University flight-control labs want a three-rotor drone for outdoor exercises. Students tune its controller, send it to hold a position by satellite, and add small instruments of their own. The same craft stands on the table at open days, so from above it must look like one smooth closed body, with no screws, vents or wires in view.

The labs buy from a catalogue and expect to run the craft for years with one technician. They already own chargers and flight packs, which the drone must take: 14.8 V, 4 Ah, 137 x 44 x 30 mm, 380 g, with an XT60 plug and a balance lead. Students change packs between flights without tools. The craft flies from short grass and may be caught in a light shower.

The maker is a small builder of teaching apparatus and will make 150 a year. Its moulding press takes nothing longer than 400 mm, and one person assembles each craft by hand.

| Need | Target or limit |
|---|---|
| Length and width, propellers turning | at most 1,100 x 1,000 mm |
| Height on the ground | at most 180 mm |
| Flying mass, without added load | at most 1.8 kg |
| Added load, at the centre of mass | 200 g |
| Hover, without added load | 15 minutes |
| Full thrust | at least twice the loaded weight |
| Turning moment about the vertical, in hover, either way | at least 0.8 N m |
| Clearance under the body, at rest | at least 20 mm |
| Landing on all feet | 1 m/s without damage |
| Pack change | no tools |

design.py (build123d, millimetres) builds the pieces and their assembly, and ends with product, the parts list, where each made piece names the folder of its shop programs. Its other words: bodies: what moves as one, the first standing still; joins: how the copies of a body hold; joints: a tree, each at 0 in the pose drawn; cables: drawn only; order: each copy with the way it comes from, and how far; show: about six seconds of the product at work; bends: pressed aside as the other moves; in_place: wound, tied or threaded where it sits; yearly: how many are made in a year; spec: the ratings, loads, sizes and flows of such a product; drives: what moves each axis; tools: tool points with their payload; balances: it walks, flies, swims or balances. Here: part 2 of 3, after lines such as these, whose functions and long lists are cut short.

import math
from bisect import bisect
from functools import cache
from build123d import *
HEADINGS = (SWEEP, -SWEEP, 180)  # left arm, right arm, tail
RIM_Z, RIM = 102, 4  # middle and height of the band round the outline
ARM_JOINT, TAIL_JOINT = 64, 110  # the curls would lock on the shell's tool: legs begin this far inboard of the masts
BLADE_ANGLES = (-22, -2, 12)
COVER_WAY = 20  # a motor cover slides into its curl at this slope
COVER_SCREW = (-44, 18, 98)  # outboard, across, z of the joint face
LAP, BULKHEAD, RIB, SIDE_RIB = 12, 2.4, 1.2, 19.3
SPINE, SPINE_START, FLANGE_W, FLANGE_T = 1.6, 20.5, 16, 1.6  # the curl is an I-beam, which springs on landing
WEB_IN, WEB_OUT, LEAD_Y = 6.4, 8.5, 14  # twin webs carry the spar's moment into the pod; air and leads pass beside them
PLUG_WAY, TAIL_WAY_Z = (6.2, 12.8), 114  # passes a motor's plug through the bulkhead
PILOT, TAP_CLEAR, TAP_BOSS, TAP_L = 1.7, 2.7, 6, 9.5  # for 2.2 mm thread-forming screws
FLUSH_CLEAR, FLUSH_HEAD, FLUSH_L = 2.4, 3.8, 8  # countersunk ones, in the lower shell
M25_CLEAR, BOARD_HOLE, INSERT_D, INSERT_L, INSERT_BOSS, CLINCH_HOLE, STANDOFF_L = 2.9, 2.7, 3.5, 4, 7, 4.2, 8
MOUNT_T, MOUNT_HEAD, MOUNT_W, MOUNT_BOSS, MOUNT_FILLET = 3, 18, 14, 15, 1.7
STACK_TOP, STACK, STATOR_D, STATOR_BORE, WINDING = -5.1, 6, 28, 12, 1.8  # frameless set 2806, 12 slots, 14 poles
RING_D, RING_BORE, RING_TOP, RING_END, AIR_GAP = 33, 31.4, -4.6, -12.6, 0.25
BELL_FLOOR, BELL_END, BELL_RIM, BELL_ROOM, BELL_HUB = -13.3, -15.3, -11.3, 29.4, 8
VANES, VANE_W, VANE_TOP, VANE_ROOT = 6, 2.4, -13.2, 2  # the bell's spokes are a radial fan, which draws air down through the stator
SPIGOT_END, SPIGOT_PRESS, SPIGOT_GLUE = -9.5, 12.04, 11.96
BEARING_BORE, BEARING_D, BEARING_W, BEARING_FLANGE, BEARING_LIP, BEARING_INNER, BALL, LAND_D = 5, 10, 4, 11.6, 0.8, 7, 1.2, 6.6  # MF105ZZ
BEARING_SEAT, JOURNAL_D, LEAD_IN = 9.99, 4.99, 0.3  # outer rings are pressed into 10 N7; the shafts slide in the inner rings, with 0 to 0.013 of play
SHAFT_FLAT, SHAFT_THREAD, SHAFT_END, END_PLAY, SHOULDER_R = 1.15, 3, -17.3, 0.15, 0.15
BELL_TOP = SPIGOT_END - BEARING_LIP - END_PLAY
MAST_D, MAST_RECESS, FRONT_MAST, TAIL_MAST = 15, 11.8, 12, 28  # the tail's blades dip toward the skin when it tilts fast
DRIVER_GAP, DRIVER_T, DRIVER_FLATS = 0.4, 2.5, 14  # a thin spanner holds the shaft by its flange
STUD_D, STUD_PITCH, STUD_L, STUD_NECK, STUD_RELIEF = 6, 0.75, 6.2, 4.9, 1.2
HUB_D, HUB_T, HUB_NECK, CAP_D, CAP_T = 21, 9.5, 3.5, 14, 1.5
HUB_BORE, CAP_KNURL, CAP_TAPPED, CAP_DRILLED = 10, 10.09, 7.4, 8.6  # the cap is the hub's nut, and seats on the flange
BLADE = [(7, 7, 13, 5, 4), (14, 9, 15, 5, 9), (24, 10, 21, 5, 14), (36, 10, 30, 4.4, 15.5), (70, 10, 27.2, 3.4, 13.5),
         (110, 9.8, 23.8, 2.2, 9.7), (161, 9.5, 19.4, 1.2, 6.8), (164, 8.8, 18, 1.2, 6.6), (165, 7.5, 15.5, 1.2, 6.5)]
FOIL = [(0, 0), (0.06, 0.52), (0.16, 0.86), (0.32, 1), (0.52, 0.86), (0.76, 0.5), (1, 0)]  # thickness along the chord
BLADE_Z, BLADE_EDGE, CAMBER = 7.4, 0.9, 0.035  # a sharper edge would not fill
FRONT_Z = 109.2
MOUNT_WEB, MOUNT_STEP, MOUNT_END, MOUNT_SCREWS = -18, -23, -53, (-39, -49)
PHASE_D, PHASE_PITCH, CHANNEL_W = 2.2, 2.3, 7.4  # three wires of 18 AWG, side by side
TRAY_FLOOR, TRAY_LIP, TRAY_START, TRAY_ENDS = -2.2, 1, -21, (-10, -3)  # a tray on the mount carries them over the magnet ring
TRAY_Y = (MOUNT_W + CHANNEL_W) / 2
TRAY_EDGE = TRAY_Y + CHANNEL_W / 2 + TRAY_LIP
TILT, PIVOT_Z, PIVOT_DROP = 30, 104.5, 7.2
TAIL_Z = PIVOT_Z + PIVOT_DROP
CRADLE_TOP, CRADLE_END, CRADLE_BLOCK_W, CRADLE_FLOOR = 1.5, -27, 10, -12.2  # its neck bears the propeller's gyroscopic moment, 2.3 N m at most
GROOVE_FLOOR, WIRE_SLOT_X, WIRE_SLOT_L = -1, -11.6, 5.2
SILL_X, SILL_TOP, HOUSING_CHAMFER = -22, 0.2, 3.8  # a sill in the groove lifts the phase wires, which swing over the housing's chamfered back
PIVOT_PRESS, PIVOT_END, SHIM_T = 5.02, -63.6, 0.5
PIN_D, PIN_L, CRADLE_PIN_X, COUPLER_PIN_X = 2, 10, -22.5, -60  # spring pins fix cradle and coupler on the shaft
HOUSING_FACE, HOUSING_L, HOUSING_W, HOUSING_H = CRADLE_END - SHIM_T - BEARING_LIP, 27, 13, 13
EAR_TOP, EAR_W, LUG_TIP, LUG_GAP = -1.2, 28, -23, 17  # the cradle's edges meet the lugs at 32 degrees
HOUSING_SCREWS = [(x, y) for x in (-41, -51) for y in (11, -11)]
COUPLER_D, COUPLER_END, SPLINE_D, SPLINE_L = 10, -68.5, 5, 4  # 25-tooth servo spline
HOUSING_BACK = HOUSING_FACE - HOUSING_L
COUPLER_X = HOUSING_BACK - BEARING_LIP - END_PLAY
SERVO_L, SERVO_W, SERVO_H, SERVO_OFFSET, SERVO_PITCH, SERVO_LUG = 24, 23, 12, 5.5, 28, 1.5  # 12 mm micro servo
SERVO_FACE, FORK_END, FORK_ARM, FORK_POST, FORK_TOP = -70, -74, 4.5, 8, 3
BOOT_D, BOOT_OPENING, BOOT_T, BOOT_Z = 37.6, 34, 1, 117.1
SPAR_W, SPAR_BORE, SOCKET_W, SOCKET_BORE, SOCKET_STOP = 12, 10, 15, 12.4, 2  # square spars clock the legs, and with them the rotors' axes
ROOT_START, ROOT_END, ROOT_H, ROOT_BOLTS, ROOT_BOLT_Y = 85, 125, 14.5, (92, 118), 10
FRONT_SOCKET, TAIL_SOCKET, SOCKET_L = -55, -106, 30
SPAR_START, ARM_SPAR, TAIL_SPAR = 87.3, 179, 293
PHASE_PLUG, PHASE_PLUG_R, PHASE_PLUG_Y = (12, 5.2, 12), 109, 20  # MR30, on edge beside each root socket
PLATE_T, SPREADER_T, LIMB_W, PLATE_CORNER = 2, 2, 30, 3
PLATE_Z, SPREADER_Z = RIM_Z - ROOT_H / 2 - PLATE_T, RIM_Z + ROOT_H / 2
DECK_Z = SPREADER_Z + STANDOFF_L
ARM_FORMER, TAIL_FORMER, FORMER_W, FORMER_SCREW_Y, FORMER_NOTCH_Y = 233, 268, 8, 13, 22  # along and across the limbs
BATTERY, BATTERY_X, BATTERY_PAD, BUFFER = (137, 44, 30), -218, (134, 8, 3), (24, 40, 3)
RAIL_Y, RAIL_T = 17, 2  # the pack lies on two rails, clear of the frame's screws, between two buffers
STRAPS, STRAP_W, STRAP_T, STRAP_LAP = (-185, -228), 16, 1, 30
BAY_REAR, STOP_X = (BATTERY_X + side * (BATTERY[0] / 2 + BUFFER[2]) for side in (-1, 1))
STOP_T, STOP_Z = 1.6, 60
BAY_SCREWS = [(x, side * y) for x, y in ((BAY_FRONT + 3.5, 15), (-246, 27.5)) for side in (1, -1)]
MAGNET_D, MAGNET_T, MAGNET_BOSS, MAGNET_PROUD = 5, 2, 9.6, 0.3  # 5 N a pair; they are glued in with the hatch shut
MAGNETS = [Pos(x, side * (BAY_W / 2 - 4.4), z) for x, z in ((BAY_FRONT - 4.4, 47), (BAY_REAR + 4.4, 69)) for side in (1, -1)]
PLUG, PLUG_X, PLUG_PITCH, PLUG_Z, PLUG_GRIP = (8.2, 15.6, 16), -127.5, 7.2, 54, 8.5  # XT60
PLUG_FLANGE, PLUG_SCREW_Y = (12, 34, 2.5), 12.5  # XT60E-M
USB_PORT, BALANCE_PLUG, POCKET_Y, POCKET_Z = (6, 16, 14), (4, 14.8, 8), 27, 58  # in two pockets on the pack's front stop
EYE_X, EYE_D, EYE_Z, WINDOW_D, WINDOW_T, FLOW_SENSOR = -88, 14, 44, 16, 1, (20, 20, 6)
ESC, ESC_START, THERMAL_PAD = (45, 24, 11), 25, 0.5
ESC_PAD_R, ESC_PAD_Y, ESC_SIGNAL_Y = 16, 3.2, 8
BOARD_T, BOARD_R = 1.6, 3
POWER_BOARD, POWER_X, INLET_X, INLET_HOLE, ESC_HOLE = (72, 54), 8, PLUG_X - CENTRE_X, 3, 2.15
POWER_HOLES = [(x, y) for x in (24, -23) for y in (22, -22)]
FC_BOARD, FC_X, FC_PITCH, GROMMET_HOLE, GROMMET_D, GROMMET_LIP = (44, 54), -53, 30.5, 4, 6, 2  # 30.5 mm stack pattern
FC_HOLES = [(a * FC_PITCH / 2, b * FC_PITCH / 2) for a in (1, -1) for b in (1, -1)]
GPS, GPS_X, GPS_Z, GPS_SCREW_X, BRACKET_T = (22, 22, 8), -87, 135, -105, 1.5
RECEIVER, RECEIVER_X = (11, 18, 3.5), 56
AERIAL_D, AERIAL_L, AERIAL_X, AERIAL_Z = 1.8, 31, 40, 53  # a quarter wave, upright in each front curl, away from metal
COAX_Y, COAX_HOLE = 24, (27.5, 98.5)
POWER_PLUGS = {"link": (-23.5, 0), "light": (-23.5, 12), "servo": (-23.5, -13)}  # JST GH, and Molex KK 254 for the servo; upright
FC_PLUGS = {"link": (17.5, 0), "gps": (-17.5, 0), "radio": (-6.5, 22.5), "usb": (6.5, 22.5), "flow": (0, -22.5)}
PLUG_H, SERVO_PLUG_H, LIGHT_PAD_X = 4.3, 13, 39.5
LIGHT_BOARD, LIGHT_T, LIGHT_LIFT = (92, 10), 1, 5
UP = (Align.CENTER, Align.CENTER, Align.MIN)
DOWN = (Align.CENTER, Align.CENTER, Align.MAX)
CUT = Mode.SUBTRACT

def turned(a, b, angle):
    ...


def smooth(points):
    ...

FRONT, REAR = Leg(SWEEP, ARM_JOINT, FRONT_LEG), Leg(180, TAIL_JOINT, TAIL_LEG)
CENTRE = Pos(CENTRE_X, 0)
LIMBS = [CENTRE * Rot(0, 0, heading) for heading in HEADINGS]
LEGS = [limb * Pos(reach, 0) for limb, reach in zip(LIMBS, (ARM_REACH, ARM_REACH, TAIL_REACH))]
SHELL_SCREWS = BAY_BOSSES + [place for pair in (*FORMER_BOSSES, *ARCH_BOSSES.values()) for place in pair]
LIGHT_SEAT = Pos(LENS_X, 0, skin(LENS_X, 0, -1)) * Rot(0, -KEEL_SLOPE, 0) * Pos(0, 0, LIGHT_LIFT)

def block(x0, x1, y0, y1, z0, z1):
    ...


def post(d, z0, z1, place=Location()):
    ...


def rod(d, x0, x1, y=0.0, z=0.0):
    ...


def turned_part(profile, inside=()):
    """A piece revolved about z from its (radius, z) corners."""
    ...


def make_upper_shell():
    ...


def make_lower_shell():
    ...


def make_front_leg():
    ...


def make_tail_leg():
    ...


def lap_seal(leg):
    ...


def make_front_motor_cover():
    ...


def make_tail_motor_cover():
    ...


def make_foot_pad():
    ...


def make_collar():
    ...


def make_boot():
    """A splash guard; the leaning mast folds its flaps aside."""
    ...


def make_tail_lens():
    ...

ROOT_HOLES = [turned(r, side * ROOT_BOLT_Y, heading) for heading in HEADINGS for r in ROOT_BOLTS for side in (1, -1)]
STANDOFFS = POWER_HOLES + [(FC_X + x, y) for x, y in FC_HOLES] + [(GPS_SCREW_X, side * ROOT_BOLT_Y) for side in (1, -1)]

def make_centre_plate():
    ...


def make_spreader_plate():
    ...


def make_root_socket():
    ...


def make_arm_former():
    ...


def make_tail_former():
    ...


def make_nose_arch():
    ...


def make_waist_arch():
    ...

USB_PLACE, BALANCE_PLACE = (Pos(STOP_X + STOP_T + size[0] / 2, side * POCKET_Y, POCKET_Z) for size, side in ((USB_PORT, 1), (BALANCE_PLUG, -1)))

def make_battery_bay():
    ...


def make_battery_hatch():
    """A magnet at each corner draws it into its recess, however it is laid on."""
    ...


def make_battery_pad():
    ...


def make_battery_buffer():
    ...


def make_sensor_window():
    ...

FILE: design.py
def make_gps_bracket():
    wall, top = GPS_X - GPS[0] / 2 - 1, GPS_Z - DECK_Z
    with BuildPart() as p:
        with BuildSketch(Plane.XZ):
            Polygon((GPS_SCREW_X - 4, 0), (wall + BRACKET_T, 0), (wall + BRACKET_T, top - BRACKET_T), (GPS_X + GPS[0] / 2, top - BRACKET_T),
                    (GPS_X + GPS[0] / 2, top), (wall, top), (wall, BRACKET_T), (GPS_SCREW_X - 4, BRACKET_T), align=None)
        extrude(amount=LIMB_W / 2, both=True)
        with BuildSketch(Plane.XZ):  # gussets
            Polygon((wall + 0.5, 3), (GPS_X + 4, top - 1), (wall + 0.5, top - 1), align=None)
            Polygon((wall + 0.5, 1), (wall + 0.5, top - 5), (GPS_SCREW_X - 3, 1), align=None)
        extrude(amount=RIB / 2, both=True)
        add([post(M25_CLEAR, 0, BRACKET_T, Pos(GPS_SCREW_X, side * ROOT_BOLT_Y)) for side in (1, -1)], mode=CUT)
    return p.part


def board(size, holes=(), d=BOARD_HOLE, thickness=BOARD_T, x=0):
    with BuildPart() as p:
        with BuildSketch():
            with Locations((x, 0)):
                RectangleRounded(*size, BOARD_R)
            for hole in holes:
                with Locations(hole):
                    Circle(d / 2, mode=CUT)
        extrude(amount=thickness)
    return p.part


def make_power_board():
    blank = board(POWER_BOARD, POWER_HOLES, x=POWER_X)
    with BuildPart() as p:
        add(blank)
        with Locations(*((INLET_X, side * PLUG_PITCH / 2) for side in (1, -1))):
            Hole(INLET_HOLE / 2)
        with Locations(*(turned(ESC_PAD_R, side * ESC_PAD_Y, heading) for heading in HEADINGS for side in (1, -1))):
            Hole(ESC_HOLE / 2)
    return p.part


def make_flight_controller():
    return board(FC_BOARD, FC_HOLES, GROMMET_HOLE)


def make_light_board():
    return board(LIGHT_BOARD, thickness=LIGHT_T)


# ======== Motors and propellers

def mount_outline():
    neck, (root, tip) = MOUNT_W / 2, TRAY_ENDS
    with BuildSketch() as s:
        Circle(MOUNT_HEAD / 2)
        with Locations((MOUNT_END / 2, 0)):
            RectangleRounded(-MOUNT_END, MOUNT_W, 2)
        Polygon((TRAY_START, 0), (root, 0), (root, neck + 4), (tip, TRAY_EDGE - 1.5), (tip, TRAY_EDGE), (TRAY_START, TRAY_EDGE), align=None)
        fillet(s.vertices().filter_by(lambda v: TRAY_START - 1 < v.X < -4 and abs(v.Y) < neck + 5), MOUNT_FILLET)
    return s.sketch


def make_motor_mount():
    outline = mount_outline()
    with BuildPart() as p:
        extrude(outline, amount=2 * MOUNT_T, dir=(0, 0, -1))
        add([block(MOUNT_WEB, 20, -20, 20, -MOUNT_T, -10), block(MOUNT_STEP, MOUNT_END, -10, 10, -MOUNT_T, 0)], mode=CUT)
        add(block(MOUNT_HEAD, MOUNT_STEP - 1, TRAY_Y - CHANNEL_W / 2, TRAY_Y + CHANNEL_W / 2, TRAY_FLOOR, 0), mode=CUT)
        add(post(MOUNT_BOSS, -MOUNT_T, STACK_TOP))
        add([post(STATOR_BORE, 0, -10), *(post(M25_CLEAR, 0, -10, Pos(x, 0)) for x in MOUNT_SCREWS)], mode=CUT)
        add(Solid.make_cone(STATOR_BORE / 2, STATOR_BORE / 2 + LEAD_IN, LEAD_IN, Plane.XY.offset(-LEAD_IN)), mode=CUT)
    return p.part


def mast_profile(height, shoulder=0):
    """Its outside from the spigot up, and its inside from the top down."""
    r, bore, seat = MAST_D / 2, BEARING_SEAT / 2, height - BEARING_LIP
    outside = [(SPIGOT_GLUE / 2 - LEAD_IN, SPIGOT_END), (SPIGOT_GLUE / 2, SPIGOT_END + LEAD_IN), (SPIGOT_GLUE / 2, STACK_TOP + 0.1),
               (SPIGOT_PRESS / 2, STACK_TOP + 0.4), (SPIGOT_PRESS / 2, shoulder), (r, shoulder), (r, height - 0.2), (r - 0.2, height)]
    inside = [(MAST_RECESS / 2, height), (MAST_RECESS / 2, seat), (bore + LEAD_IN, seat), (bore, seat - LEAD_IN), (bore, SPIGOT_END + LEAD_IN), (bore + LEAD_IN, SPIGOT_END)]
    return outside, inside


def make_front_mast():
    return turned_part(*mast_profile(FRONT_MAST))


def make_tail_mast():
    return turned_part(*mast_profile(TAIL_MAST, CRADLE_TOP))


def prop_seat(mast):
    return mast + DRIVER_GAP + DRIVER_T


def shaft_profile(mast):
    r, seat, stud, thread = JOURNAL_D / 2, prop_seat(mast), STUD_D / 2, SHAFT_THREAD / 2
    return [(0, SHAFT_END), (thread - 0.3, SHAFT_END), (thread, SHAFT_END + 0.3), (thread, BELL_TOP), (r - 0.1, BELL_TOP), (r, BELL_TOP + 0.3),
            (r, mast), (LAND_D / 2, mast), (LAND_D / 2, mast + DRIVER_GAP), (MAST_D / 2, mast + DRIVER_GAP), (MAST_D / 2, seat),
            (STUD_NECK / 2, seat), (STUD_NECK / 2, seat + STUD_RELIEF), (stud, seat + STUD_RELIEF), (stud, seat + STUD_L - 0.5), (stud - 0.5, seat + STUD_L), (0, seat + STUD_L)]


def rotor_shaft(mast):
    """The shaft with the propeller's flange and stud. An M3 nut draws the bell against its shoulder, and a flat drives it."""
    blank = turned_part(shaft_profile(mast))
    with BuildPart() as p:
        add(blank)
        fillet(p.edges().filter_by(GeomType.CIRCLE).filter_by_position(Axis.Z, mast - 0.01, mast + 0.01).sort_by(SortBy.RADIUS)[0], SHOULDER_R)
        add(block(SHAFT_FLAT, 3, -3, 3, SHAFT_END, BELL_TOP), mode=CUT)
        add([block(side * DRIVER_FLATS / 2, side * MAST_D, -5, 5, mast, prop_seat(mast)) for side in (1, -1)], mode=CUT)
    return p.part


def make_front_shaft():
    return rotor_shaft(FRONT_MAST)


def make_tail_shaft():
    return rotor_shaft(TAIL_MAST)


BELL_SPIGOT, BELL_BORE, BELL_FLAT = RING_BORE - 0.04, SHAFT_THREAD + 0.02, SHAFT_FLAT + 0.02
BELL_OUTSIDE = [(RING_D / 2 - 3, BELL_END), (RING_D / 2, BELL_END + 1.7), (RING_D / 2, RING_END), (BELL_SPIGOT / 2, RING_END),
                (BELL_SPIGOT / 2, BELL_RIM - 0.3), (BELL_SPIGOT / 2 - 0.3, BELL_RIM)]
FAN_ROOT = (VANE_W / 2 + VANE_ROOT) / math.sin(math.pi / VANES)  # where the round between two vanes has its centre


def make_bell():
    blank = turned_part([(0, BELL_END), *BELL_OUTSIDE, (BELL_ROOM / 2, BELL_RIM), (BELL_ROOM / 2, BELL_FLOOR), (BELL_HUB / 2, BELL_FLOOR),
                         (BELL_HUB / 2, BELL_RIM), (LAND_D / 2, BELL_RIM), (LAND_D / 2, BELL_TOP), (0, BELL_TOP)])
    with BuildSketch() as passage:
        Polygon((FAN_ROOT, 0), *(Vector(turned(RING_D / 2, 0, side * 180 / VANES)) + (FAN_ROOT, 0) for side in (-1, 1)), align=None)
        offset(amount=VANE_ROOT)
    with BuildPart() as p:
        add(blank)
        with BuildSketch():
            Circle(BELL_BORE / 2)
            with Locations((BELL_FLAT + 1, 0)):
                Rectangle(2, BELL_BORE, mode=CUT)
        extrude(amount=BELL_END, mode=CUT)
        with BuildSketch(Plane.XY.offset(VANE_TOP)):
            with PolarLocations(0, VANES):
                add(passage.sketch)
        extrude(amount=BELL_END - VANE_TOP, mode=CUT)
    return p.part


def blade_rows(row):
    """Points (y, z, half thickness) along a blade section's mean line, from the leading edge back."""
    _, lead, chord, thickness, angle = row
    (back, drop), nose = turned(chord, 0, angle), min(BLADE_Z, HUB_T - 0.5 - thickness / 2)
    return [(lead - u * back, nose - u * drop + 4 * CAMBER * chord * u * (1 - u), (BLADE_EDGE + t * (thickness - BLADE_EDGE)) / 2) for u, t in FOIL]


def blade():
    wires = []
    for row in BLADE:
        top, low = ([Vector(row[0], y, z + side * half) for y, z, half in blade_rows(row)] for side in (1, -1))
        wires.append(Wire([smooth(top), Edge.make_line(top[-1], low[-1]), smooth(low[::-1]), Edge.make_line(low[0], top[0])]))
    return Solid.make_loft(wires, ruled=True)


def make_ccw_propeller():
    """Each is balanced to G2.5 with its cap in."""
    one, floor, neck, rim = blade(), HUB_T - CAP_T, MAST_D / 2, HUB_D / 2
    hub = turned_part([(0, 0), (neck - 0.1, 0), (neck, HUB_NECK), (rim - 1, HUB_NECK), (rim, HUB_NECK + 1.8), (rim, HUB_T - 1.4), (rim - 0.8, HUB_T), (0, HUB_T)])
    with BuildPart() as p:
        add([hub, one, one.rotate(Axis.Z, 180)])
        add([post(CAP_D + 0.3, floor, HUB_T + 1), post(HUB_BORE, 0, floor)], mode=CUT)
    return p.part


def make_cw_propeller():
    other_hand = make_ccw_propeller()
    with BuildPart() as p:
        add(mirror(other_hand, Plane.XZ, mode=Mode.PRIVATE))
    return p.part


CAP_OUTSIDE = [(CAP_KNURL / 2 - 0.4, 0), (CAP_KNURL / 2, 1), (CAP_KNURL / 2, HUB_T - CAP_T), (CAP_D / 2, HUB_T - CAP_T), (CAP_D / 2, HUB_T - 0.2), (CAP_D / 2 - 0.2, HUB_T)]


def make_hub_cap():
    core = (STUD_D - STUD_PITCH) / 2
    return turned_part(CAP_OUTSIDE, [(0, HUB_T), (0, CAP_DRILLED), (core, CAP_DRILLED), (core, CAP_TAPPED), (STUD_D / 2, CAP_TAPPED), (STUD_D / 2, LEAD_IN), (STUD_D / 2 + LEAD_IN, 0)])


# ======== Tail tilt

def cradle_outline():
    with BuildSketch() as s:
        Circle(MOUNT_HEAD / 2)
        with Locations((CRADLE_END / 2, 0)):
            Rectangle(-CRADLE_END, MOUNT_HEAD)
    return s.sketch


def wire_slot():
    """The phase wires come down here, inside the magnet ring."""
    with BuildSketch() as s:
        with Locations((WIRE_SLOT_X, 0)):
            RectangleRounded(WIRE_SLOT_L, CHANNEL_W, 2)
    return s.sketch


def wire_groove(start=CRADLE_END - 6):
    """The phase wires lie in it near the pivot's axis, where tilting moves them least. Neutral-cure silicone beds them from slot to sill, and keeps the flexing off the windings."""
    end = WIRE_SLOT_X + WIRE_SLOT_L / 2
    with BuildSketch() as s:
        with Locations(((start + end) / 2, 0)):
            RectangleRounded(end - start, CHANNEL_W, 2)
    return s.sketch


def make_cradle():
    outline, slot, groove, bed = cradle_outline(), wire_slot(), wire_groove(), wire_groove(SILL_X)
    with BuildPart() as p:
        extrude(Pos(0, 0, CRADLE_TOP) * outline, amount=CRADLE_TOP + MOUNT_T, dir=(0, 0, -1))
        add([post(MOUNT_BOSS, -MOUNT_T, STACK_TOP), block(MOUNT_WEB, CRADLE_END, -CRADLE_BLOCK_W / 2, CRADLE_BLOCK_W / 2, -MOUNT_T, CRADLE_FLOOR)])
        add([post(STATOR_BORE, CRADLE_TOP, -10), rod(BEARING_BORE, MOUNT_WEB, CRADLE_END, 0, -PIVOT_DROP)], mode=CUT)
        add(post(PIN_D, -PIN_L, PIN_L, Pos(CRADLE_PIN_X, 0, -PIVOT_DROP) * Rot(90, 0, 0)), mode=CUT)
        add(Solid.make_cone(STATOR_BORE / 2, STATOR_BORE / 2 + LEAD_IN, LEAD_IN, Plane.XY.offset(CRADLE_TOP - LEAD_IN)), mode=CUT)
        extrude(Pos(0, 0, SILL_TOP) * groove, amount=CRADLE_TOP - SILL_TOP, dir=(0, 0, 1), mode=CUT)
        extrude(Pos(0, 0, GROOVE_FLOOR) * bed, amount=SILL_TOP - GROOVE_FLOOR, dir=(0, 0, 1), mode=CUT)
        extrude(slot, amount=MOUNT_T, dir=(0, 0, -1), mode=CUT)
    return p.part


def pivot_profile():
    """Along z, which lies outboard in the tail. It has no notch where it is bent most."""
    r, seat, start = JOURNAL_D / 2, PIVOT_PRESS / 2, MOUNT_WEB - 0.2
    return [(0, PIVOT_END), (r - LEAD_IN, PIVOT_END), (r, PIVOT_END + LEAD_IN), (r, CRADLE_END), (seat, CRADLE_END), (seat, start - LEAD_IN), (seat - LEAD_IN, start), (0, start)]


def make_pivot_shaft():
    blank = turned_part(pivot_profile())
    with BuildPart() as p:
        add(blank)
        add([post(PIN_D, -5, 5, Pos(0, 0, CRADLE_PIN_X) * Rot(90, 0, 0)), rod(PIN_D, -5, 5, 0, COUPLER_PIN_X)], mode=CUT)
    return p.part


SPLINE = [turned(SPLINE_D / 2 - 0.25 * (k % 2), 0, 7.2 * k) for k in range(50)]
COUPLER_OUTSIDE = [(LAND_D / 2, COUPLER_X), (LAND_D / 2, COUPLER_X - 0.5), (COUPLER_D / 2, COUPLER_X - 0.5), (COUPLER_D / 2, COUPLER_END)]


def make_coupler():
    """Along z, like the pivot shaft. Its land keeps the shaft in its bearings."""
    mouth = BEARING_BORE / 2 + LEAD_IN
    blank = turned_part(COUPLER_OUTSIDE, [(0, COUPLER_END), (0, COUPLER_X - mouth), (mouth, COUPLER_X)])
    with BuildPart() as p:
        add(blank)
        add([post(BEARING_BORE, COUPLER_X, COUPLER_END + SPLINE_L), rod(PIN_D, -PIN_L, PIN_L, 0, COUPLER_PIN_X)], mode=CUT)
        with BuildSketch(Plane.XY.offset(COUPLER_END)):
            Polygon(*SPLINE, align=None)
        extrude(amount=SPLINE_L, mode=CUT)
    return p.part


SERVO_SCREWS = [SERVO_OFFSET + side * SERVO_PITCH / 2 for side in (1, -1)]


def housing_outline():
    """Ears, stop lugs and the fork that carries the servo."""
    back, (left, right), arm, ear, gap = HOUSING_BACK, SERVO_SCREWS, FORK_ARM / 2, EAR_W / 2, LUG_GAP / 2
    with BuildSketch() as s:
        Polygon((HOUSING_FACE, gap), (LUG_TIP, gap), (LUG_TIP, ear), (back + 6, ear), (back, left + arm), (FORK_END, left + arm), (FORK_END, left - arm),
                (back, left - arm), (back, right + arm), (FORK_END, right + arm), (FORK_END, -ear), (LUG_TIP, -ear), (LUG_TIP, -gap), (HOUSING_FACE, -gap), align=None)
        corners = [(HOUSING_FACE, gap), (HOUSING_FACE, -gap), (back, left - arm), (back, right + arm), (back + 6, ear)]
        fillet([v for v in s.vertices() if any(math.dist((v.X, v.Y), c) < 0.01 for c in corners)], 1.6)
    return s.sketch


def make_tilt_housing():
    outline, back, arm = Pos(0, 0, EAR_TOP) * housing_outline(), HOUSING_BACK, FORK_ARM / 2
    with BuildPart() as p:
        extrude(outline, amount=HOUSING_H / 2 + EAR_TOP, dir=(0, 0, -1))
        add(block(HOUSING_FACE, back, -HOUSING_W / 2, HOUSING_W / 2, EAR_TOP, HOUSING_H / 2))
        chamfer(p.edges().filter_by(Axis.X).group_by(Axis.Z)[-1], HOUSING_CHAMFER)
        add([block(FORK_END, FORK_END + FORK_POST, y - arm, y + arm, EAR_TOP, FORK_TOP) for y in SERVO_SCREWS])
        add([rod(BEARING_SEAT, HOUSING_FACE, back), *(rod(2, FORK_END, FORK_END + FORK_POST, y) for y in SERVO_SCREWS)], mode=CUT)  # M2 for the servo
        add([post(M25_CLEAR, -HOUSING_H, 0, Pos(x, y)) for x, y in HOUSING_SCREWS], mode=CUT)
        for x, inward in ((HOUSING_FACE, -1), (back, 1)):
            add(Solid.make_cone(BEARING_SEAT / 2 + LEAD_IN, BEARING_SEAT / 2, LEAD_IN, Plane((x, 0, 0), z_dir=(inward, 0, 0))), mode=CUT)
    return p.part


# ======== Bought parts

def make_stator():
    bottom = STACK_TOP - STACK
    with BuildPart() as p:
        with BuildSketch(Plane.XY.offset(bottom)):
            Circle(STATOR_D / 2)
            Circle(STATOR_D / 2 - 0.7, mode=CUT)
            with PolarLocations(STATOR_D / 2, 12, start_angle=15):
                Rectangle(3, 1.2, mode=CUT)
            with PolarLocations(10.2, 12):
                Rectangle(6.6, 2)
            Circle(7.3)
            Circle(STATOR_BORE / 2, mode=CUT)
        extrude(amount=STACK)
        with BuildSketch(Plane.YZ.offset(7.8)):
            with Locations((0, bottom + STACK / 2)):
                SlotOverall(STACK + 2 * WINDING, 3.9, rotation=90)
        coil = extrude(amount=5.2, mode=Mode.PRIVATE)
        with PolarLocations(0, 12):
            add(coil)
    return p.part


def make_magnet_ring():
    with BuildPart() as p:
        with BuildSketch(Plane.XY.offset(STACK_TOP - STACK)):
            Circle(RING_BORE / 2 + 0.1)
            Circle(STATOR_D / 2 + AIR_GAP, mode=CUT)
            with PolarLocations(RING_BORE / 2, 14):
                Rectangle(4, 1.4, mode=CUT)
        extrude(amount=STACK)
        add(post(RING_D, RING_TOP, RING_END) - post(RING_BORE, RING_TOP, RING_END))
    return p.part


def make_bearing_outer():
    """The flange's seat is z = 0, and the ring lies below it."""
    bore, end, middle = BEARING_INNER / 2 + 0.15, BEARING_LIP - BEARING_W, BEARING_LIP - BEARING_W / 2
    return turned_part([(bore, end), (BEARING_D / 2, end), (BEARING_D / 2, 0), (BEARING_FLANGE / 2, 0), (BEARING_FLANGE / 2, BEARING_LIP), (bore, BEARING_LIP)],
                       [(bore, middle + BALL / 2), (bore - 0.45, middle + BALL / 2), (bore - 0.45, middle - BALL / 2), (bore, middle - BALL / 2)])


def tube(d, bore, z0, z1):
    return turned_part([(bore / 2, z0), (d / 2, z0), (d / 2, z1), (bore / 2, z1)])


def make_bearing_inner():
    ring, middle = tube(BEARING_INNER, BEARING_BORE, BEARING_LIP - BEARING_W, BEARING_LIP), BEARING_LIP - BEARING_W / 2
    track = tube(BEARING_D, BEARING_INNER - 0.7, middle - BALL / 2 - 0.04, middle + BALL / 2 + 0.04)
    with BuildPart() as p:
        add(ring)
        chamfer(p.edges().filter_by(GeomType.CIRCLE).group_by(SortBy.RADIUS)[0], SHOULDER_R)
        add(track, mode=CUT)
    return p.part


def make_servo():
    """Its output axis is x; it lies in the pivot's coordinates."""
    with BuildPart() as p:
        with BuildSketch(Plane.YZ.offset(SERVO_FACE)):
            with Locations((SERVO_OFFSET, 0)):
                RectangleRounded(SERVO_W, SERVO_H, 1)
        extrude(amount=-SERVO_L)
        with BuildSketch(Plane.YZ.offset(FORK_END)):
            with Locations((SERVO_OFFSET, 0)):
                RectangleRounded(SERVO_PITCH + 4.5, SERVO_H - 2, 1)
            with Locations(*((y, 0) for y in SERVO_SCREWS)):
                Circle(1.1, mode=CUT)
        extrude(amount=-SERVO_LUG)
        add(rod(9, SERVO_FACE, SERVO_FACE + 1.2))
        add([rod(4.1, SERVO_FACE + 1.2, SERVO_FACE - 6), rod(8.4, SERVO_FACE - 3.95, SERVO_FACE - 6)], mode=CUT)
    return p.part


def make_servo_output():
    with BuildPart() as p:
        with BuildSketch(Plane.XY.offset(COUPLER_END)):
            Polygon(*SPLINE, align=None)
        extrude(amount=SPLINE_L)
        add([post(4, SERVO_FACE - 5.9, COUPLER_END), post(8, SERVO_FACE - 5.9, SERVO_FACE - 4)])
    return p.part


def make_spar(length):
    with BuildPart() as p:
        with BuildSketch(Plane.YZ):
            RectangleRounded(SPAR_W, SPAR_W, 1)
            Rectangle(SPAR_BORE, SPAR_BORE, mode=CUT)
        extrude(amount=length)
    return p.part


def make_phase_plug(male):
    """The halves meet at x = 0; the motor's is the male. A cut corner keys them."""
    length, width, height = PHASE_PLUG
    y, z = width / 2 - 0.7, height / 2 - 0.7
    with BuildPart() as p:
        add(block(0, length if male else -length, -width / 2, width / 2, -height / 2, height / 2))
        with BuildSketch(Plane.YZ):
            Polygon((-y, -z), (y, -z), (y, z - 1.5), (y - 1.5, z), (-y, z), align=None)
        extrude(amount=-5, mode=Mode.ADD if male else CUT)
    return p.part


def brick(size, radius=1.0):
    with BuildPart() as p:
        with BuildSketch():
            RectangleRounded(*size[:2], radius)
        extrude(amount=size[2])
    return p.part


def make_battery():
    with BuildPart() as p:
        Box(*BATTERY, align=UP)
        fillet(p.edges().filter_by(Axis.X), 3)
    return p.part


def make_battery_strap():
    """It runs round the battery, through the centre plate's slots and over the plate, and laps under the pack. Its buckle can't pass a slot."""
    high = PLATE_Z + PLATE_T - BATTERY_Z
    with BuildPart() as p:
        with BuildSketch(Plane.YZ):
            with Locations((0, high / 2)):
                RectangleRounded(BATTERY[1] + 2 * STRAP_T, high + 2 * STRAP_T, 2)
                RectangleRounded(BATTERY[1], high, 1, mode=CUT)
            with Locations((0, -1.5 * STRAP_T)):
                Rectangle(STRAP_LAP, STRAP_T)
        extrude(amount=STRAP_W / 2, both=True)
    return p.part


def make_battery_socket():
    with BuildPart() as p:
        Box(*PLUG, align=UP)
        with BuildSketch():
            RectangleRounded(*PLUG_FLANGE[:2], 3)
            with Locations((0, PLUG_SCREW_Y), (0, -PLUG_SCREW_Y)):
                Circle(TAP_CLEAR / 2, mode=CUT)
        extrude(amount=PLUG_FLANGE[2])
        add(block(-3.3, 3.3, -7, 7, 0, 7.5), mode=CUT)
    return p.part


def make_usb_port():
    with BuildPart() as p:
        Box(*USB_PORT, align=UP)
        with BuildSketch():
            SlotOverall(8.4, 2.6, rotation=90)  # USB-C
        extrude(amount=6.5, mode=CUT)
    return p.part


def make_battery_plug():
    with BuildPart() as p:
        Box(PLUG[0], PLUG[1], PLUG_GRIP, align=DOWN)
        add(block(-3.3, 3.3, -7, 7, 0, 7.3))
    return p.part


def make_grommet():
    r, waist, top = GROMMET_D / 2, GROMMET_HOLE / 2, 2 * GROMMET_LIP + BOARD_T
    return turned_part([(1.3, 0), (r, 0), (r, GROMMET_LIP), (waist, GROMMET_LIP), (waist, top - GROMMET_LIP), (r, top - GROMMET_LIP), (r, top), (1.3, top)])


def screw(d, length, head, point=0.3):
    """head: its (radius, z) corners from the shank outward."""
    return turned_part([(0, -length), (d / 2 - min(point, 0.4 * d), -length), (d / 2, point - length), *head, (0, head[-1][1])])


def button_screw(length):
    return screw(2.5, length, [(1.25, 0), (2.35, 0), (2.35, 0.25), (1.9, 0.9), (0.95, 1.4)])


def hex_nut(d, flats, height):
    with BuildPart() as p:
        with BuildSketch():
            RegularPolygon(flats / 2, 6, major_radius=False)
            Circle(d / 2, mode=CUT)
        extrude(amount=height)
    return p.part


# ======== Places
MOTORS = [leg * Pos(0, 0, z) for leg, z in zip(LEGS, (FRONT_Z, FRONT_Z, TAIL_Z))]
MASTS = (FRONT_MAST, FRONT_MAST, TAIL_MAST)
ROTORS = [motor * Rot(0, 0, angle - heading) for motor, angle, heading in zip(MOTORS, BLADE_ANGLES, HEADINGS)]
HUBS = [rotor * Pos(0, 0, prop_seat(mast)) for rotor, mast in zip(ROTORS, MASTS)]
PIVOT = LEGS[2] * Pos(0, 0, PIVOT_Z)
FLIP, OUTBOARD, INBOARD = Rot(180, 0, 0), Rot(0, 90, 0), Rot(0, -90, 0)
BEARINGS = [motor * seat for motor, mast in zip(MOTORS, MASTS) for seat in (Pos(0, 0, mast - BEARING_LIP), Pos(0, 0, SPIGOT_END) * FLIP)]
BEARINGS += [PIVOT * Pos(HOUSING_FACE, 0) * OUTBOARD, PIVOT * Pos(HOUSING_BACK, 0) * INBOARD]
INSERTS = [motor * Pos(x, 0, -MOUNT_T) * FLIP for motor in MOTORS[:2] for x in MOUNT_SCREWS] + [PIVOT * Pos(x, y, EAR_TOP) * FLIP for x, y in HOUSING_SCREWS]
BATTERY_Z = PLATE_Z - RAIL_T - BATTERY_PAD[2] - BATTERY[2]
ESC_Z = SPREADER_Z - THERMAL_PAD - ESC[2]
FC_PLACE = CENTRE * Pos(FC_X, 0, DECK_Z + GROMMET_LIP)
AERIALS = [leg * Pos(AERIAL_X, -side * (SPINE + AERIAL_D) / 2, AERIAL_Z) for leg, side in zip(LEGS, (1, -1))]

if __name__ == "__main__":
    front_leg, front_cover, foot_pad, socket, collar = make_front_leg(), make_front_motor_cover(), make_foot_pad(), make_root_socket(), make_collar()
    mount, front_mast, front_shaft, bell, cap, ccw = make_motor_mount(), make_front_mast(), make_front_shaft(), make_bell(), make_hub_cap(), make_ccw_propeller()
    stator, ring, outer, inner, strap, grommet = make_stator(), make_magnet_ring(), make_bearing_outer(), make_bearing_inner(), make_battery_strap(), make_grommet()
    arm_spar, esc, thermal_pad, aerial = make_spar(ARM_SPAR), brick(ESC, 2), brick((ESC[0] - 6, ESC[1] - 4, THERMAL_PAD)), post(AERIAL_D, 0, AERIAL_L)

    insert, standoff, nut = tube(INSERT_D, 2.5, -INSERT_L, 0), tube(CLINCH_HOLE, 2.5, 0, STANDOFF_L), hex_nut(3, 5.5, 1.5)
    clinch = turned_part([(1.25, -0.9), (CLINCH_HOLE / 2, -0.9), (CLINCH_HOLE / 2, 0), (3.15, 0), (3.15, 1.5), (1.25, 1.5)])
    short, long, bolt = (button_screw(length) for length in (8, 10, 20))
    tapping = screw(2.2, TAP_L, [(1.1, 0), (2.1, 0), (2.1, 1.06), (1.4, 1.83)], 1.76)
    flush = screw(2.2, FLUSH_L, [(1.1, 1.05 - FLUSH_HEAD / 2), (FLUSH_HEAD / 2, -0.05)])
    cap_screw, pin = screw(2, 6, [(1, 0), (1.9, 0), (1.9, 1.8), (1.75, 2)], 0.24), tube(PIN_D, 1.2, -PIN_L / 2, PIN_L / 2)
    arm_former, magnet, arm_seal, pad, buffer = make_arm_former(), post(MAGNET_D, 0, MAGNET_T), lap_seal(FRONT), make_battery_pad(), make_battery_buffer()
    phase_socket, phase_plug = make_phase_plug(False), make_phase_plug(True)
    assembly = Compound(children=[
        make_upper_shell(),  # Upper shell-1
        make_lower_shell(),  # Lower shell-1
        *[leg * front_leg for leg in LEGS[:2]],  # Front leg
        LEGS[2] * make_tail_leg(),  # Tail leg-1
        *[leg * front_cover for leg in LEGS[:2]],  # Front motor cover
        LEGS[2] * make_tail_motor_cover(),  # Tail motor cover-1
        *[place * Pos(leg.foot, 0) * foot_pad for place, leg in zip(LEGS, (FRONT, FRONT, REAR))],  # Foot pad
        *[leg * arm_seal for leg in LEGS[:2]],  # Arm seal
        LEGS[2] * lap_seal(REAR),  # Tail seal-1
        *[motor * collar for motor in MOTORS[:2]],  # Collar
        LEGS[2] * Pos(0, 0, BOOT_Z) * make_boot(),  # Mast boot-1
        make_tail_lens(),  # Tail lens-1
        LIGHT_SEAT * Pos(0, 0, LIGHT_T) * FLIP * make_light_board(),  # Light board-1
        CENTRE * Pos(0, 0, PLATE_Z) * make_centre_plate(),  # Centre plate-1
        CENTRE * Pos(0, 0, SPREADER_Z) * make_spreader_plate(),  # Heat spreader plate-1
        *[limb * Pos(0, 0, RIM_Z) * socket for limb in LIMBS],  # Root socket
        *[limb * Pos(SPAR_START, 0, RIM_Z) * arm_spar for limb in LIMBS[:2]],  # Arm spar
        LIMBS[2] * Pos(SPAR_START, 0, RIM_Z) * make_spar(TAIL_SPAR),  # Tail spar-1
        *[limb * arm_former for limb in LIMBS[:2]],  # Arm former
        LIMBS[2] * make_tail_former(),  # Tail former-1
        make_nose_arch(),  # Nose arch-1
        make_waist_arch(),  # Waist arch-1
        make_battery_bay(),  # Battery bay-1
        make_battery_hatch(),  # Battery hatch-1
        *[place * Pos(0, 0, z) * magnet for z in (0, -MAGNET_T) for place in MAGNETS],  # Hatch magnet
        *[Pos(BATTERY_X, side * RAIL_Y, BATTERY_Z + BATTERY[2]) * pad for side in (1, -1)],  # Battery pad
        *[Pos(x, 0, STOP_Z + 1 + BUFFER[0] / 2) * facing * buffer for x, facing in ((STOP_X, INBOARD), (BAY_REAR, OUTBOARD))],  # Battery buffer
        Pos(BATTERY_X, 0, BATTERY_Z) * make_battery(),  # Battery-1
        *[Pos(x, 0, BATTERY_Z) * strap for x in STRAPS],  # Battery strap
        Pos(PLUG_X, 0, PLUG_Z) * make_battery_socket(),  # Battery socket-1
        Pos(PLUG_X, 0, PLUG_Z) * make_battery_plug(),  # Battery plug-1
        BALANCE_PLACE * brick(BALANCE_PLUG, 0.5),  # Balance plug-1
        USB_PLACE * make_usb_port(),  # USB port-1
        Pos(EYE_X, 0, EYE_Z - WINDOW_T) * make_sensor_window(),  # Sensor window-1
        Pos(EYE_X, 0, EYE_Z) * brick(FLOW_SENSOR),  # Flow and range sensor-1
        *[limb * Pos(ESC_START + ESC[0] / 2, 0, ESC_Z) * esc for limb in LIMBS],  # Speed controller
        *[limb * Pos(ESC_START + ESC[0] / 2, 0, SPREADER_Z - THERMAL_PAD) * thermal_pad for limb in LIMBS],  # Thermal pad
        *[limb * Pos(PHASE_PLUG_R, PHASE_PLUG_Y, RIM_Z) * phase_socket for limb in LIMBS],  # Phase socket
        *[limb * Pos(PHASE_PLUG_R, PHASE_PLUG_Y, RIM_Z) * phase_plug for limb in LIMBS],  # Phase plug
        CENTRE * Pos(0, 0, DECK_Z) * make_power_board(),  # Power board-1
        FC_PLACE * make_flight_controller(),  # Flight controller-1
        *[FC_PLACE * Pos(x, y, -GROMMET_LIP) * grommet for x, y in FC_HOLES],  # Damping grommet
        CENTRE * Pos(0, 0, DECK_Z) * make_gps_bracket(),  # GPS bracket-1
        CENTRE * Pos(GPS_X, 0, GPS_Z) * brick(GPS, 2),  # GPS and compass-1
        CENTRE * Pos(RECEIVER_X, 0, PLATE_Z + PLATE_T) * brick(RECEIVER),  # Radio receiver-1
        *[place * aerial for place in AERIALS],  # Aerial
        *[motor * mount for motor in MOTORS[:2]],  # Motor mount
        MOTORS[2] * make_cradle(),  # Tilt cradle-1
        *[motor * front_mast for motor in MOTORS[:2]],  # Front mast
        MOTORS[2] * make_tail_mast(),  # Tail mast-1
        *[motor * stator for motor in MOTORS],  # Motor stator
        *[rotor * ring for rotor in ROTORS],  # Motor rotor
        *[rotor * bell for rotor in ROTORS],  # Motor bell
        ROTORS[0] * front_shaft,  # Front rotor shaft-1
        ROTORS[1] * front_shaft,  # Left-hand rotor shaft-1
        ROTORS[2] * make_tail_shaft(),  # Tail rotor shaft-1
        *[rotor * Pos(0, 0, BELL_END) * FLIP * nut for rotor in ROTORS],  # Bell nut with thread lock
        *[place * outer for place in BEARINGS],  # Bearing outer ring
        *[place * inner for place in BEARINGS],  # Bearing inner ring
        *[hub * ccw for hub in HUBS[::2]],  # Propeller CCW
        HUBS[1] * make_cw_propeller(),  # Propeller CW-1
        *[hub * cap for hub in HUBS[::2]],  # Hub cap
        HUBS[1] * cap,  # Left-hand hub cap-1
        PIVOT * make_tilt_housing(),  # Tilt housing-1
        PIVOT * OUTBOARD * make_pivot_shaft(),  # Pivot shaft-1
        PIVOT * OUTBOARD * make_coupler(),  # Servo coupler-1
        PIVOT * make_servo(),  # Tilt servo-1
        PIVOT * OUTBOARD * make_servo_output(),  # Servo output-1
        PIVOT * OUTBOARD * tube(BEARING_INNER, BEARING_BORE + 0.1, CRADLE_END - SHIM_T, CRADLE_END),  # Pivot shim-1
        *[PIVOT * place * pin for place in (Pos(CRADLE_PIN_X, 0) * Rot(90, 0, 0), Pos(COUPLER_PIN_X, 0))],  # Spring pin
        *[PIVOT * Pos(FORK_END - SERVO_LUG, y) * INBOARD * cap_screw for y in SERVO_SCREWS],  # Servo screw with thread lock
        *[place * insert for place in INSERTS],  # Insert
        *[place * Pos(0, 0, MOUNT_T) * short for place in INSERTS[:4]],  # Mount screw with thread lock
        *[place * Pos(0, 0, HOUSING_H / 2 + EAR_TOP) * long for place in INSERTS[4:]],  # Housing screw with thread lock
        *[CENTRE * Pos(x, y, SPREADER_Z + SPREADER_T) * clinch for x, y in ROOT_HOLES],  # Clinch nut
        *[CENTRE * Pos(x, y, PLATE_Z) * FLIP * bolt for x, y in ROOT_HOLES],  # Frame screw with thread lock
        *[CENTRE * Pos(x, y, SPREADER_Z) * standoff for x, y in STANDOFFS],  # Standoff
        *[CENTRE * Pos(x, y, DECK_Z + t) * short for (x, y), t in zip(POWER_HOLES + STANDOFFS[8:], 4 * [BOARD_T] + 2 * [BRACKET_T])],  # Board screw with thread lock
        *[FC_PLACE * Pos(x, y, BOARD_T + GROMMET_LIP) * long for x, y in FC_HOLES],  # Damper screw with thread lock
        *[Pos(x, y, PLATE_Z + PLATE_T) * tapping for x, y in BAY_SCREWS],  # Bay screw
        *[Pos(PLUG_X, side * PLUG_SCREW_Y, PLUG_Z) * FLIP * tapping for side in (1, -1)],  # Socket screw
        *[leg * Pos(COVER_SCREW[0], side * COVER_SCREW[1], COVER_SCREW[2] - 1.5) * FLIP * tapping for leg in LEGS for side in (1, -1)],  # Cover screw
        *[place * flush for place in SHELL_SCREWS],  # Shell screw
    ])


# ======== The product

def copies(name, *numbers):
    return [f"{name}-{n}" for n in numbers]


def first(name, count):
    return copies(name, *range(1, count + 1))


def point(place, *xyz):
    return [round(v, 2) for v in (place * Pos(*xyz)).position]


def way(place, *xyz):
    return [round(v, 4) for v in ((place * Pos(*xyz)).position - place.position).normalized()]


def made(folder, material, finish, **more):
    return {"folder": folder, "material": material, "finish": finish, **more}


def bought(name, finish, grams, **more):
    return {"bought": name, "finish": finish, "grams": grams, **more}


def thread(male, d, pitch, start, end):
    return {"male": male, "d": d, "pitch": pitch, "from": list(start), "to": list(end)}


def shaft_threads(mast):
    seat = prop_seat(mast)
    return [thread(True, SHAFT_THREAD, 0.5, (0, 0, SHAFT_END), (0, 0, BELL_END + 1)), thread(True, STUD_D, STUD_PITCH, (0, 0, seat + STUD_L), (0, 0, seat + STUD_RELIEF))]


def put(names, direction, travel):
    return {"put": [names] if isinstance(names, str) else list(names), "from": list(direction), "travel": travel}


def group(name, *steps):
    return {"group": name, "steps": list(steps)}


SILVER, DARK, BLACK = "#c3c5c8 metallic paint", "#36383b paint", "black plastic"  # the silver is a mica paint, which lets radio through
ALUMINIUM, BEARING, SERVO = "aluminium 6061-T6", "flanged ball bearing MF105ZZ 5x10x4", "digital micro servo 6 V, steel gearbox 250:1, potentiometer, 0.6 N m"
MOTOR = "frameless brushless motor 2806, 12 slots, 14 magnets, 600 rpm/V, 14.8 V 200 W, sensorless"
ABOVE, BELOW = (0, 0, 1), (0, 0, -1)
AFT, AHEAD = (-1, 0, 0), (1, 0, 0)
NAMES = ("left", "right", "tail")
LEG_OF, MOUNT_OF, SPAR_OF = first("Front leg", 2) + ["Tail leg-1"], first("Motor mount", 2) + ["Tilt cradle-1"], first("Arm spar", 2) + ["Tail spar-1"]
MAST_OF, SHAFT_OF = first("Front mast", 2) + ["Tail mast-1"], ["Front rotor shaft-1", "Left-hand rotor shaft-1", "Tail rotor shaft-1"]
COVER_OF, PROP_OF = first("Front motor cover", 2) + ["Tail motor cover-1"], ["Propeller CCW-1", "Propeller CW-1", "Propeller CCW-2"]
FORMER_OF, SEAL_OF, CAP_OF = first("Arm former", 2) + ["Tail former-1"], first("Arm seal", 2) + ["Tail seal-1"], ["Hub cap-1", "Left-hand hub cap-1", "Hub cap-2"]
ARCHES, CAP_THREAD = ["Nose arch-1", "Waist arch-1"], [thread(False, STUD_D, STUD_PITCH, (0, 0, 0), (0, 0, CAP_TAPPED))]
BAY_FOAM = first("Battery pad", 2) + first("Battery buffer", 2)
INSERTS_OF = [copies("Insert", 1, 2), copies("Insert", 3, 4), copies("Insert", 5, 6, 7, 8)]


def bearing(n):
    return [f"Bearing outer ring-{n}", f"Bearing inner ring-{n}"]


def rotor_body(k):
    n = k + 1
    return [SHAFT_OF[k], PROP_OF[k], f"Motor rotor-{n}", f"Motor bell-{n}", f"Bell nut with thread lock-{n}", CAP_OF[k], *copies("Bearing inner ring", 2 * n - 1, 2 * n)]


def limb_joins(k):
    n = k + 1
    return [[SPAR_OF[k], f"Root socket-{n}", "glue"], [SPAR_OF[k], LEG_OF[k], "glue"], [FORMER_OF[k], "Upper shell-1", "glue"], [f"Foot pad-{n}", LEG_OF[k], "glue"],
            [SEAL_OF[k], LEG_OF[k], "glue"], [MAST_OF[k], MOUNT_OF[k], "press"], [f"Motor stator-{n}", MAST_OF[k], "glue"], [f"Motor rotor-{n}", f"Motor bell-{n}", "glue"],
            [CAP_OF[k], PROP_OF[k], "press"], [f"Thermal pad-{n}", "Heat spreader plate-1", "glue"], [f"Speed controller-{n}", f"Thermal pad-{n}", "glue"],
            [f"Phase socket-{n}", f"Root socket-{n}", "glue"], [f"Phase plug-{n}", f"Phase socket-{n}", "press"],  # it is held by its sprung contacts
            *([ring, MAST_OF[k], "press"] for ring in copies("Bearing outer ring", 2 * n - 1, 2 * n)),
            *([insert, LEG_OF[k], "press"] for insert in INSERTS_OF[k])]  # the inserts are melted in


def motor_steps(k):
    """The bearings are pressed in by their outer rings, and the shaft slides through them by hand. Each bell is balanced with its magnet ring."""
    n = k + 1
    pivot = [put("Pivot shaft-1", AHEAD, 12), put("Spring pin-1", (0, 1, 0), 16), put("Pivot shim-1", AHEAD, 40)] if k == 2 else []
    return [group(f"{NAMES[k]} bell", {"put": [f"Motor bell-{n}"]}, put(f"Motor rotor-{n}", ABOVE, 12)),
            group(f"{NAMES[k]} motor", {"put": [MOUNT_OF[k]]}, *pivot, put(MAST_OF[k], ABOVE, 15), put(bearing(2 * n - 1), ABOVE, 8), put(bearing(2 * n), BELOW, 10),
                  put(f"Motor stator-{n}", BELOW, 14), put(SHAFT_OF[k], ABOVE, 50), put(f"@{NAMES[k]} bell", BELOW, 16), put(f"Bell nut with thread lock-{n}", BELOW, 6))]


def propeller_steps(k):
    return [group(f"{NAMES[k]} propeller", {"put": [PROP_OF[k]]}, put(CAP_OF[k], ABOVE, 12)), put(f"@{NAMES[k]} propeller", ABOVE, 14)]


def leg_steps(k):
    aerial = [{"put": [f"Aerial-{k + 1}"], "path": [[8 * v for v in way(LEGS[k], 0, 2 * k - 1, 0)], [130 * v for v in way(LEGS[k], -1, 0, 0)]]}] if k < 2 else []
    inserts = {"put": INSERTS_OF[k], "path": [[0, 0, -25], [80 * v for v in way(LEGS[k], -1, 0, 0)]]}
    return [group(f"{NAMES[k]} leg", {"put": [LEG_OF[k]]}, inserts, put(f"Foot pad-{k + 1}", BELOW, 5), *aerial, {"put": [SEAL_OF[k]], "in_place": "wound"}),
            put(f"@{NAMES[k]} leg", way(LEGS[k], 1, 0, 0), 40)]


def from_below(name, k, drop):
    """A unit goes into its pod from the side, under the limb and clear of the curl, and is then lifted."""
    return {"put": [name], "path": [[0, 0, -drop], [90 * v for v in way(LEGS[k], 0, 1, 0)]]}


def cover_step(k):
    back, down = turned(-1, 0, COVER_WAY)
    return {"put": [COVER_OF[k]], "path": [[45 * v for v in way(LEGS[k], back, 0, down)], [110 * v for v in way(LEGS[k], 0, 1, 0)]]}


def cable(d, colour, *stops):
    """Each stop is (place, point, direction), on the frame unless a body is named after them."""
    return {"d": d, "finish": f"{colour} silicone", "through": [[(body or ["frame"])[0], point(place, *at), way(place, *along)] for place, at, along, *body in stops]}


def twin(d, *stops):
    return [cable(d, colour, *((Pos(0, side * d / 2) * place, at, along) for place, at, along in stops)) for colour, side in (("red", 1), ("black", -1))]


def phase_wires(k, j):
    """One of three phases: from a speed controller to its socket, and from the motor's plug along the spar to the windings."""
    y, limb, leg, motor, pin_z = PHASE_PITCH * j, LIMBS[k], LEGS[k], MOTORS[k], RIM_Z + 3.5 * j
    colour, plug = ("black", "yellow", "red")[j + 1], (limb, (PHASE_PLUG_R + PHASE_PLUG[0], PHASE_PLUG_Y, pin_z), AHEAD)
    lead = cable(PHASE_D, colour, (limb, (ESC_START + ESC[0], 4 * j, ESC_Z + ESC[2] / 2), AHEAD), (limb, (ROOT_START - 5, 11 + 2 * j, pin_z), (0.5, 1, 0)),
                 (limb, (PHASE_PLUG_R - PHASE_PLUG[0], PHASE_PLUG_Y, pin_z), AHEAD))
    if k < 2:
        across, up, tray_z = y / 2, 1.4 - 2 * abs(j), TRAY_FLOOR + PHASE_D / 2  # a bunch of three
        return [lead, cable(PHASE_D, colour, plug, (limb, (ARM_FORMER, FORMER_NOTCH_Y - 1 + across, RIM_Z + up), AHEAD), (leg, (-ARM_JOINT - 2, 11.9 + across, RIM_Z + up), AHEAD),
                            (leg, (-42, 11.9 + across, RIM_Z + 1.5 + up), AHEAD), (motor, (MOUNT_STEP, TRAY_Y + y, tray_z), AHEAD), (motor, (TRAY_ENDS[0] - 2, TRAY_Y + y, tray_z), AHEAD),
                            (motor, (-4 + 2.5 * j, 10.4 + 1.4 * j, tray_z - 1.2), (1, -0.15 * (j + 1), -0.5)))]
    on_spar, groove_z, sill_z = RIM_Z + (SPAR_W + PHASE_D) / 2, GROOVE_FLOOR + PHASE_D / 2, SILL_TOP + PHASE_D / 2
    return [lead, cable(PHASE_D, colour, plug, (limb, (160, 13 + y, on_spar + 1), (1, -0.4, 0)), (limb, (200, y, on_spar), AHEAD), (limb, (TAIL_FORMER + 20, y, on_spar), AHEAD),
                        (leg, (-TAIL_JOINT - 25, y, TAIL_WAY_Z - 1), (1, 0, 0.1)), (leg, (TAIL_SOCKET, y, TAIL_WAY_Z), AHEAD), (PIVOT, (-65, y, 12.5), AHEAD),
                        (motor, (SILL_X - 1, y, sill_z), AHEAD, "tail tilt"), (motor, (-16, y, groove_z + 0.2), AHEAD, "tail tilt"),
                        (motor, (WIRE_SLOT_X + 1.2, y, -2.4), (0.6, 0, -0.8), "tail tilt"))]


def esc_leads(k):
    z = ESC_Z + ESC[2] / 2 - 1
    return [cable(d, colour, (LIMBS[k], (ESC_START, y, z), AFT), (LIMBS[k], (ESC_PAD_R, y, z + ESC_START - ESC_PAD_R), ABOVE), (LIMBS[k], (ESC_PAD_R, y, DECK_Z), ABOVE))
            for d, colour, y in ((2.4, "red", -ESC_PAD_Y), (2.4, "black", ESC_PAD_Y), (1.4, "white", ESC_SIGNAL_Y))]


def battery_leads(side, colour):
    """From the pack to its plug, in a loop that lets the plug come out; and from the socket to the power board."""
    y, reach, grip, bend = side * PLUG_PITCH / 2, BATTERY_X + BATTERY[0] / 2 - 8, PLUG_Z - PLUG_GRIP, 11
    return [cable(3.4, colour, (WORLD, (reach, y, BATTERY_Z), BELOW), (WORLD, (reach, y, grip), BELOW), (WORLD, (reach + bend, y, grip - bend), AHEAD),
                  (WORLD, (PLUG_X - bend, y, grip - bend), AHEAD), (WORLD, (PLUG_X, y, grip), ABOVE)),
            cable(3.4, colour, (WORLD, (PLUG_X, y, PLUG_Z + PLUG[2]), ABOVE), (WORLD, (PLUG_X, y, DECK_Z), ABOVE))]


def aerial_lead(k, side):
    leg, (hole_x, hole_z) = LEGS[k], COAX_HOLE
    return cable(1.1, "grey", (CENTRE, (RECEIVER_X, side * RECEIVER[1] / 2, PLATE_Z + PLATE_T + 2), (0, side, 0)), (LIMBS[k], (110, -side * 29, RIM_Z), AHEAD),
                 (LIMBS[k], (ARM_FORMER, -side * (FORMER_NOTCH_Y + 2.3), RIM_Z), AHEAD), (leg, (-ARM_JOINT, -side * COAX_Y, RIM_Z), AHEAD), (leg, (12, -side * (COAX_Y - 0.5), RIM_Z - 0.5), (1, 0, -0.1)),
                 (leg, (hole_x, -side * SIDE_RIB, hole_z), (0.8, side, -0.3)), (AERIALS[k], (0, 0, AERIAL_L), BELOW))


def power_plug(name, along):
    return CENTRE, (*POWER_PLUGS[name], DECK_Z + BOARD_T + (SERVO_PLUG_H if name == "servo" else PLUG_H)), along


def fc_plug(name, along):
    return FC_PLACE, (*FC_PLUGS[name], BOARD_T + PLUG_H), along


def down_the_tail(name, side):
    return [power_plug(name, ABOVE), (CENTRE, (-31, side * 22, 134 - 4 * side), (-1, side, 0)), (CENTRE, (-70, side * 32, 122), (-1, 0, -0.3))]


WORLD = Location()
SHELL_SCREW_STEPS = [put(f"Shell screw-{n}", way(place, 0, 0, 1), 12) for n, place in enumerate(SHELL_SCREWS, 1)]
SIGNAL_CABLES = [
    *twin(1.5, power_plug("link", ABOVE), (CENTRE, (-29.5, 0, 132), AFT), fc_plug("link", BELOW)),
    *twin(1.4, fc_plug("gps", ABOVE), (CENTRE, (FC_X + FC_PLUGS["gps"][0], 0, GPS_Z - 1.5), ABOVE), (CENTRE, (GPS_X + GPS[0] / 2, 0, GPS_Z + 4), AFT)),
    *twin(1.3, (CENTRE, (RECEIVER_X, 4, PLATE_Z + PLATE_T + RECEIVER[2]), ABOVE), (CENTRE, (35, 12, 138), AFT), (CENTRE, (-48, 15, 140), AFT), fc_plug("radio", BELOW)),
    *twin(1.4, (USB_PLACE, (0, 0, USB_PORT[2]), ABOVE), (WORLD, (-128, POCKET_Y, 83), AHEAD), (WORLD, (-115, POCKET_Y, 96), ABOVE), (WORLD, (-115, POCKET_Y, 116), ABOVE),
          (CENTRE, (26, 24, 138), AFT), (CENTRE, (-36, 23, 137), AFT), fc_plug("usb", BELOW)),
    *twin(1.6, (WORLD, (STOP_X - 14, -15, BATTERY_Z), BELOW), (WORLD, (STOP_X - 5, -21, BATTERY_Z - 9), (1, -0.6, 0)), (BALANCE_PLACE, (0, 0, 0), ABOVE)),
    *twin(1.3, (WORLD, (EYE_X, -6, EYE_Z + FLOW_SENSOR[2]), ABOVE), (CENTRE, (RECEIVER_X + 8, -25, PLATE_Z - 2), ABOVE), (CENTRE, (RECEIVER_X + 6, -25, 112), ABOVE),
          (CENTRE, (35, -17, 138), AFT), (CENTRE, (-40, -17, 143), AFT), fc_plug("flow", BELOW)),
    cable(1.8, "orange", *down_the_tail("servo", -1), (LIMBS[2], (TAIL_FORMER, FORMER_NOTCH_Y, RIM_Z), AHEAD), (LEGS[2], (-TAIL_JOINT - LAP, LEAD_Y, RIM_Z + 1), AHEAD),
          (PIVOT, (SERVO_FACE - SERVO_L, LEAD_Y, 0), AHEAD)),
    *twin(1, *down_the_tail("light", 1), (WORLD, (-330, 19, 100), (-1, -0.1, -0.2)), (CENTRE, (8 - TAIL_FORMER, 0, 87), AFT), (CENTRE, (-8 - TAIL_FORMER, 0, 87), AFT),
          (LIGHT_SEAT, (LIGHT_PAD_X, 0, LIGHT_T), BELOW)),
]

product = {
    "name": "Tri-rotor drone",
    "yearly": 150,
    "balances": True,
    "pieces": {
        "Upper shell": made("upper_shell", "PC-ABS", SILVER),
        "Lower shell": made("lower_shell", "PC-ABS", DARK),
        "Front leg": made("front_leg", "PA12", SILVER),
        "Tail leg": made("tail_leg", "PA12", SILVER),
        "Front motor cover": made("front_motor_cover", "PA12", DARK),
        "Tail motor cover": made("tail_motor_cover", "PA12", DARK),
        "Foot pad": made("foot_pad", "rubber EPDM", "black rubber"),
        "Collar": made("collar", ALUMINIUM, "aluminium"),
        "Mast boot": made("mast_boot", "rubber EPDM", "#b4b6b9 rubber"),
        "Tail lens": made("tail_lens", "resin", "#e0141e plastic"),
        "Light board": made("light_board", "FR4", "white plastic"),
        "Centre plate": made("centre_plate", "phenolic laminate", BLACK),
        "Heat spreader plate": made("spreader_plate", ALUMINIUM, "aluminium"),
        "Root socket": made("root_socket", "PA12", BLACK),
        "Arm former": made("arm_former", "PA12", BLACK),
        "Tail former": made("tail_former", "PA12", BLACK),
        "Nose arch": made("nose_arch", "PA12", BLACK),
        "Waist arch": made("waist_arch", "PA12", BLACK),
        "Battery bay": made("battery_bay", "PA12", BLACK),
        "Battery hatch": made("battery_hatch", "PA12", DARK),
        "Battery pad": made("battery_pad", "foam", "black foam"),
        "Battery buffer": made("battery_buffer", "foam", "black foam"),
        "Sensor window": made("sensor_window", "acrylic", "clear"),
        "GPS bracket": made("gps_bracket", "PA12", BLACK),
        "Power board": made("power_board", "FR4", "green plastic"),
        "Flight controller": made("flight_controller", "FR4", "green plastic"),
        "Motor mount": made("motor_mount", ALUMINIUM, "aluminium"),
        "Tilt cradle": made("cradle", ALUMINIUM, "aluminium"),
        "Servo coupler": made("coupler", ALUMINIUM, "aluminium"),
        "Tilt housing": made("tilt_housing", ALUMINIUM, "aluminium"),
        "Pivot shaft": made("pivot_shaft", "stainless steel 420", "stainless steel"),
        "Front mast": made("front_mast", ALUMINIUM, "#3a3b3e anodised aluminium"),
        "Tail mast": made("tail_mast", ALUMINIUM, "#3a3b3e anodised aluminium"),
        "Front rotor shaft": made("front_shaft", "stainless steel 420", "blackened steel", threads=shaft_threads(FRONT_MAST)),
        "Left-hand rotor shaft": made("left_hand_shaft", "stainless steel 420", "blackened steel", threads=shaft_threads(FRONT_MAST)),  # its stud has a left-hand thread
        "Tail rotor shaft": made("tail_shaft", "stainless steel 420", "blackened steel", threads=shaft_threads(TAIL_MAST)),
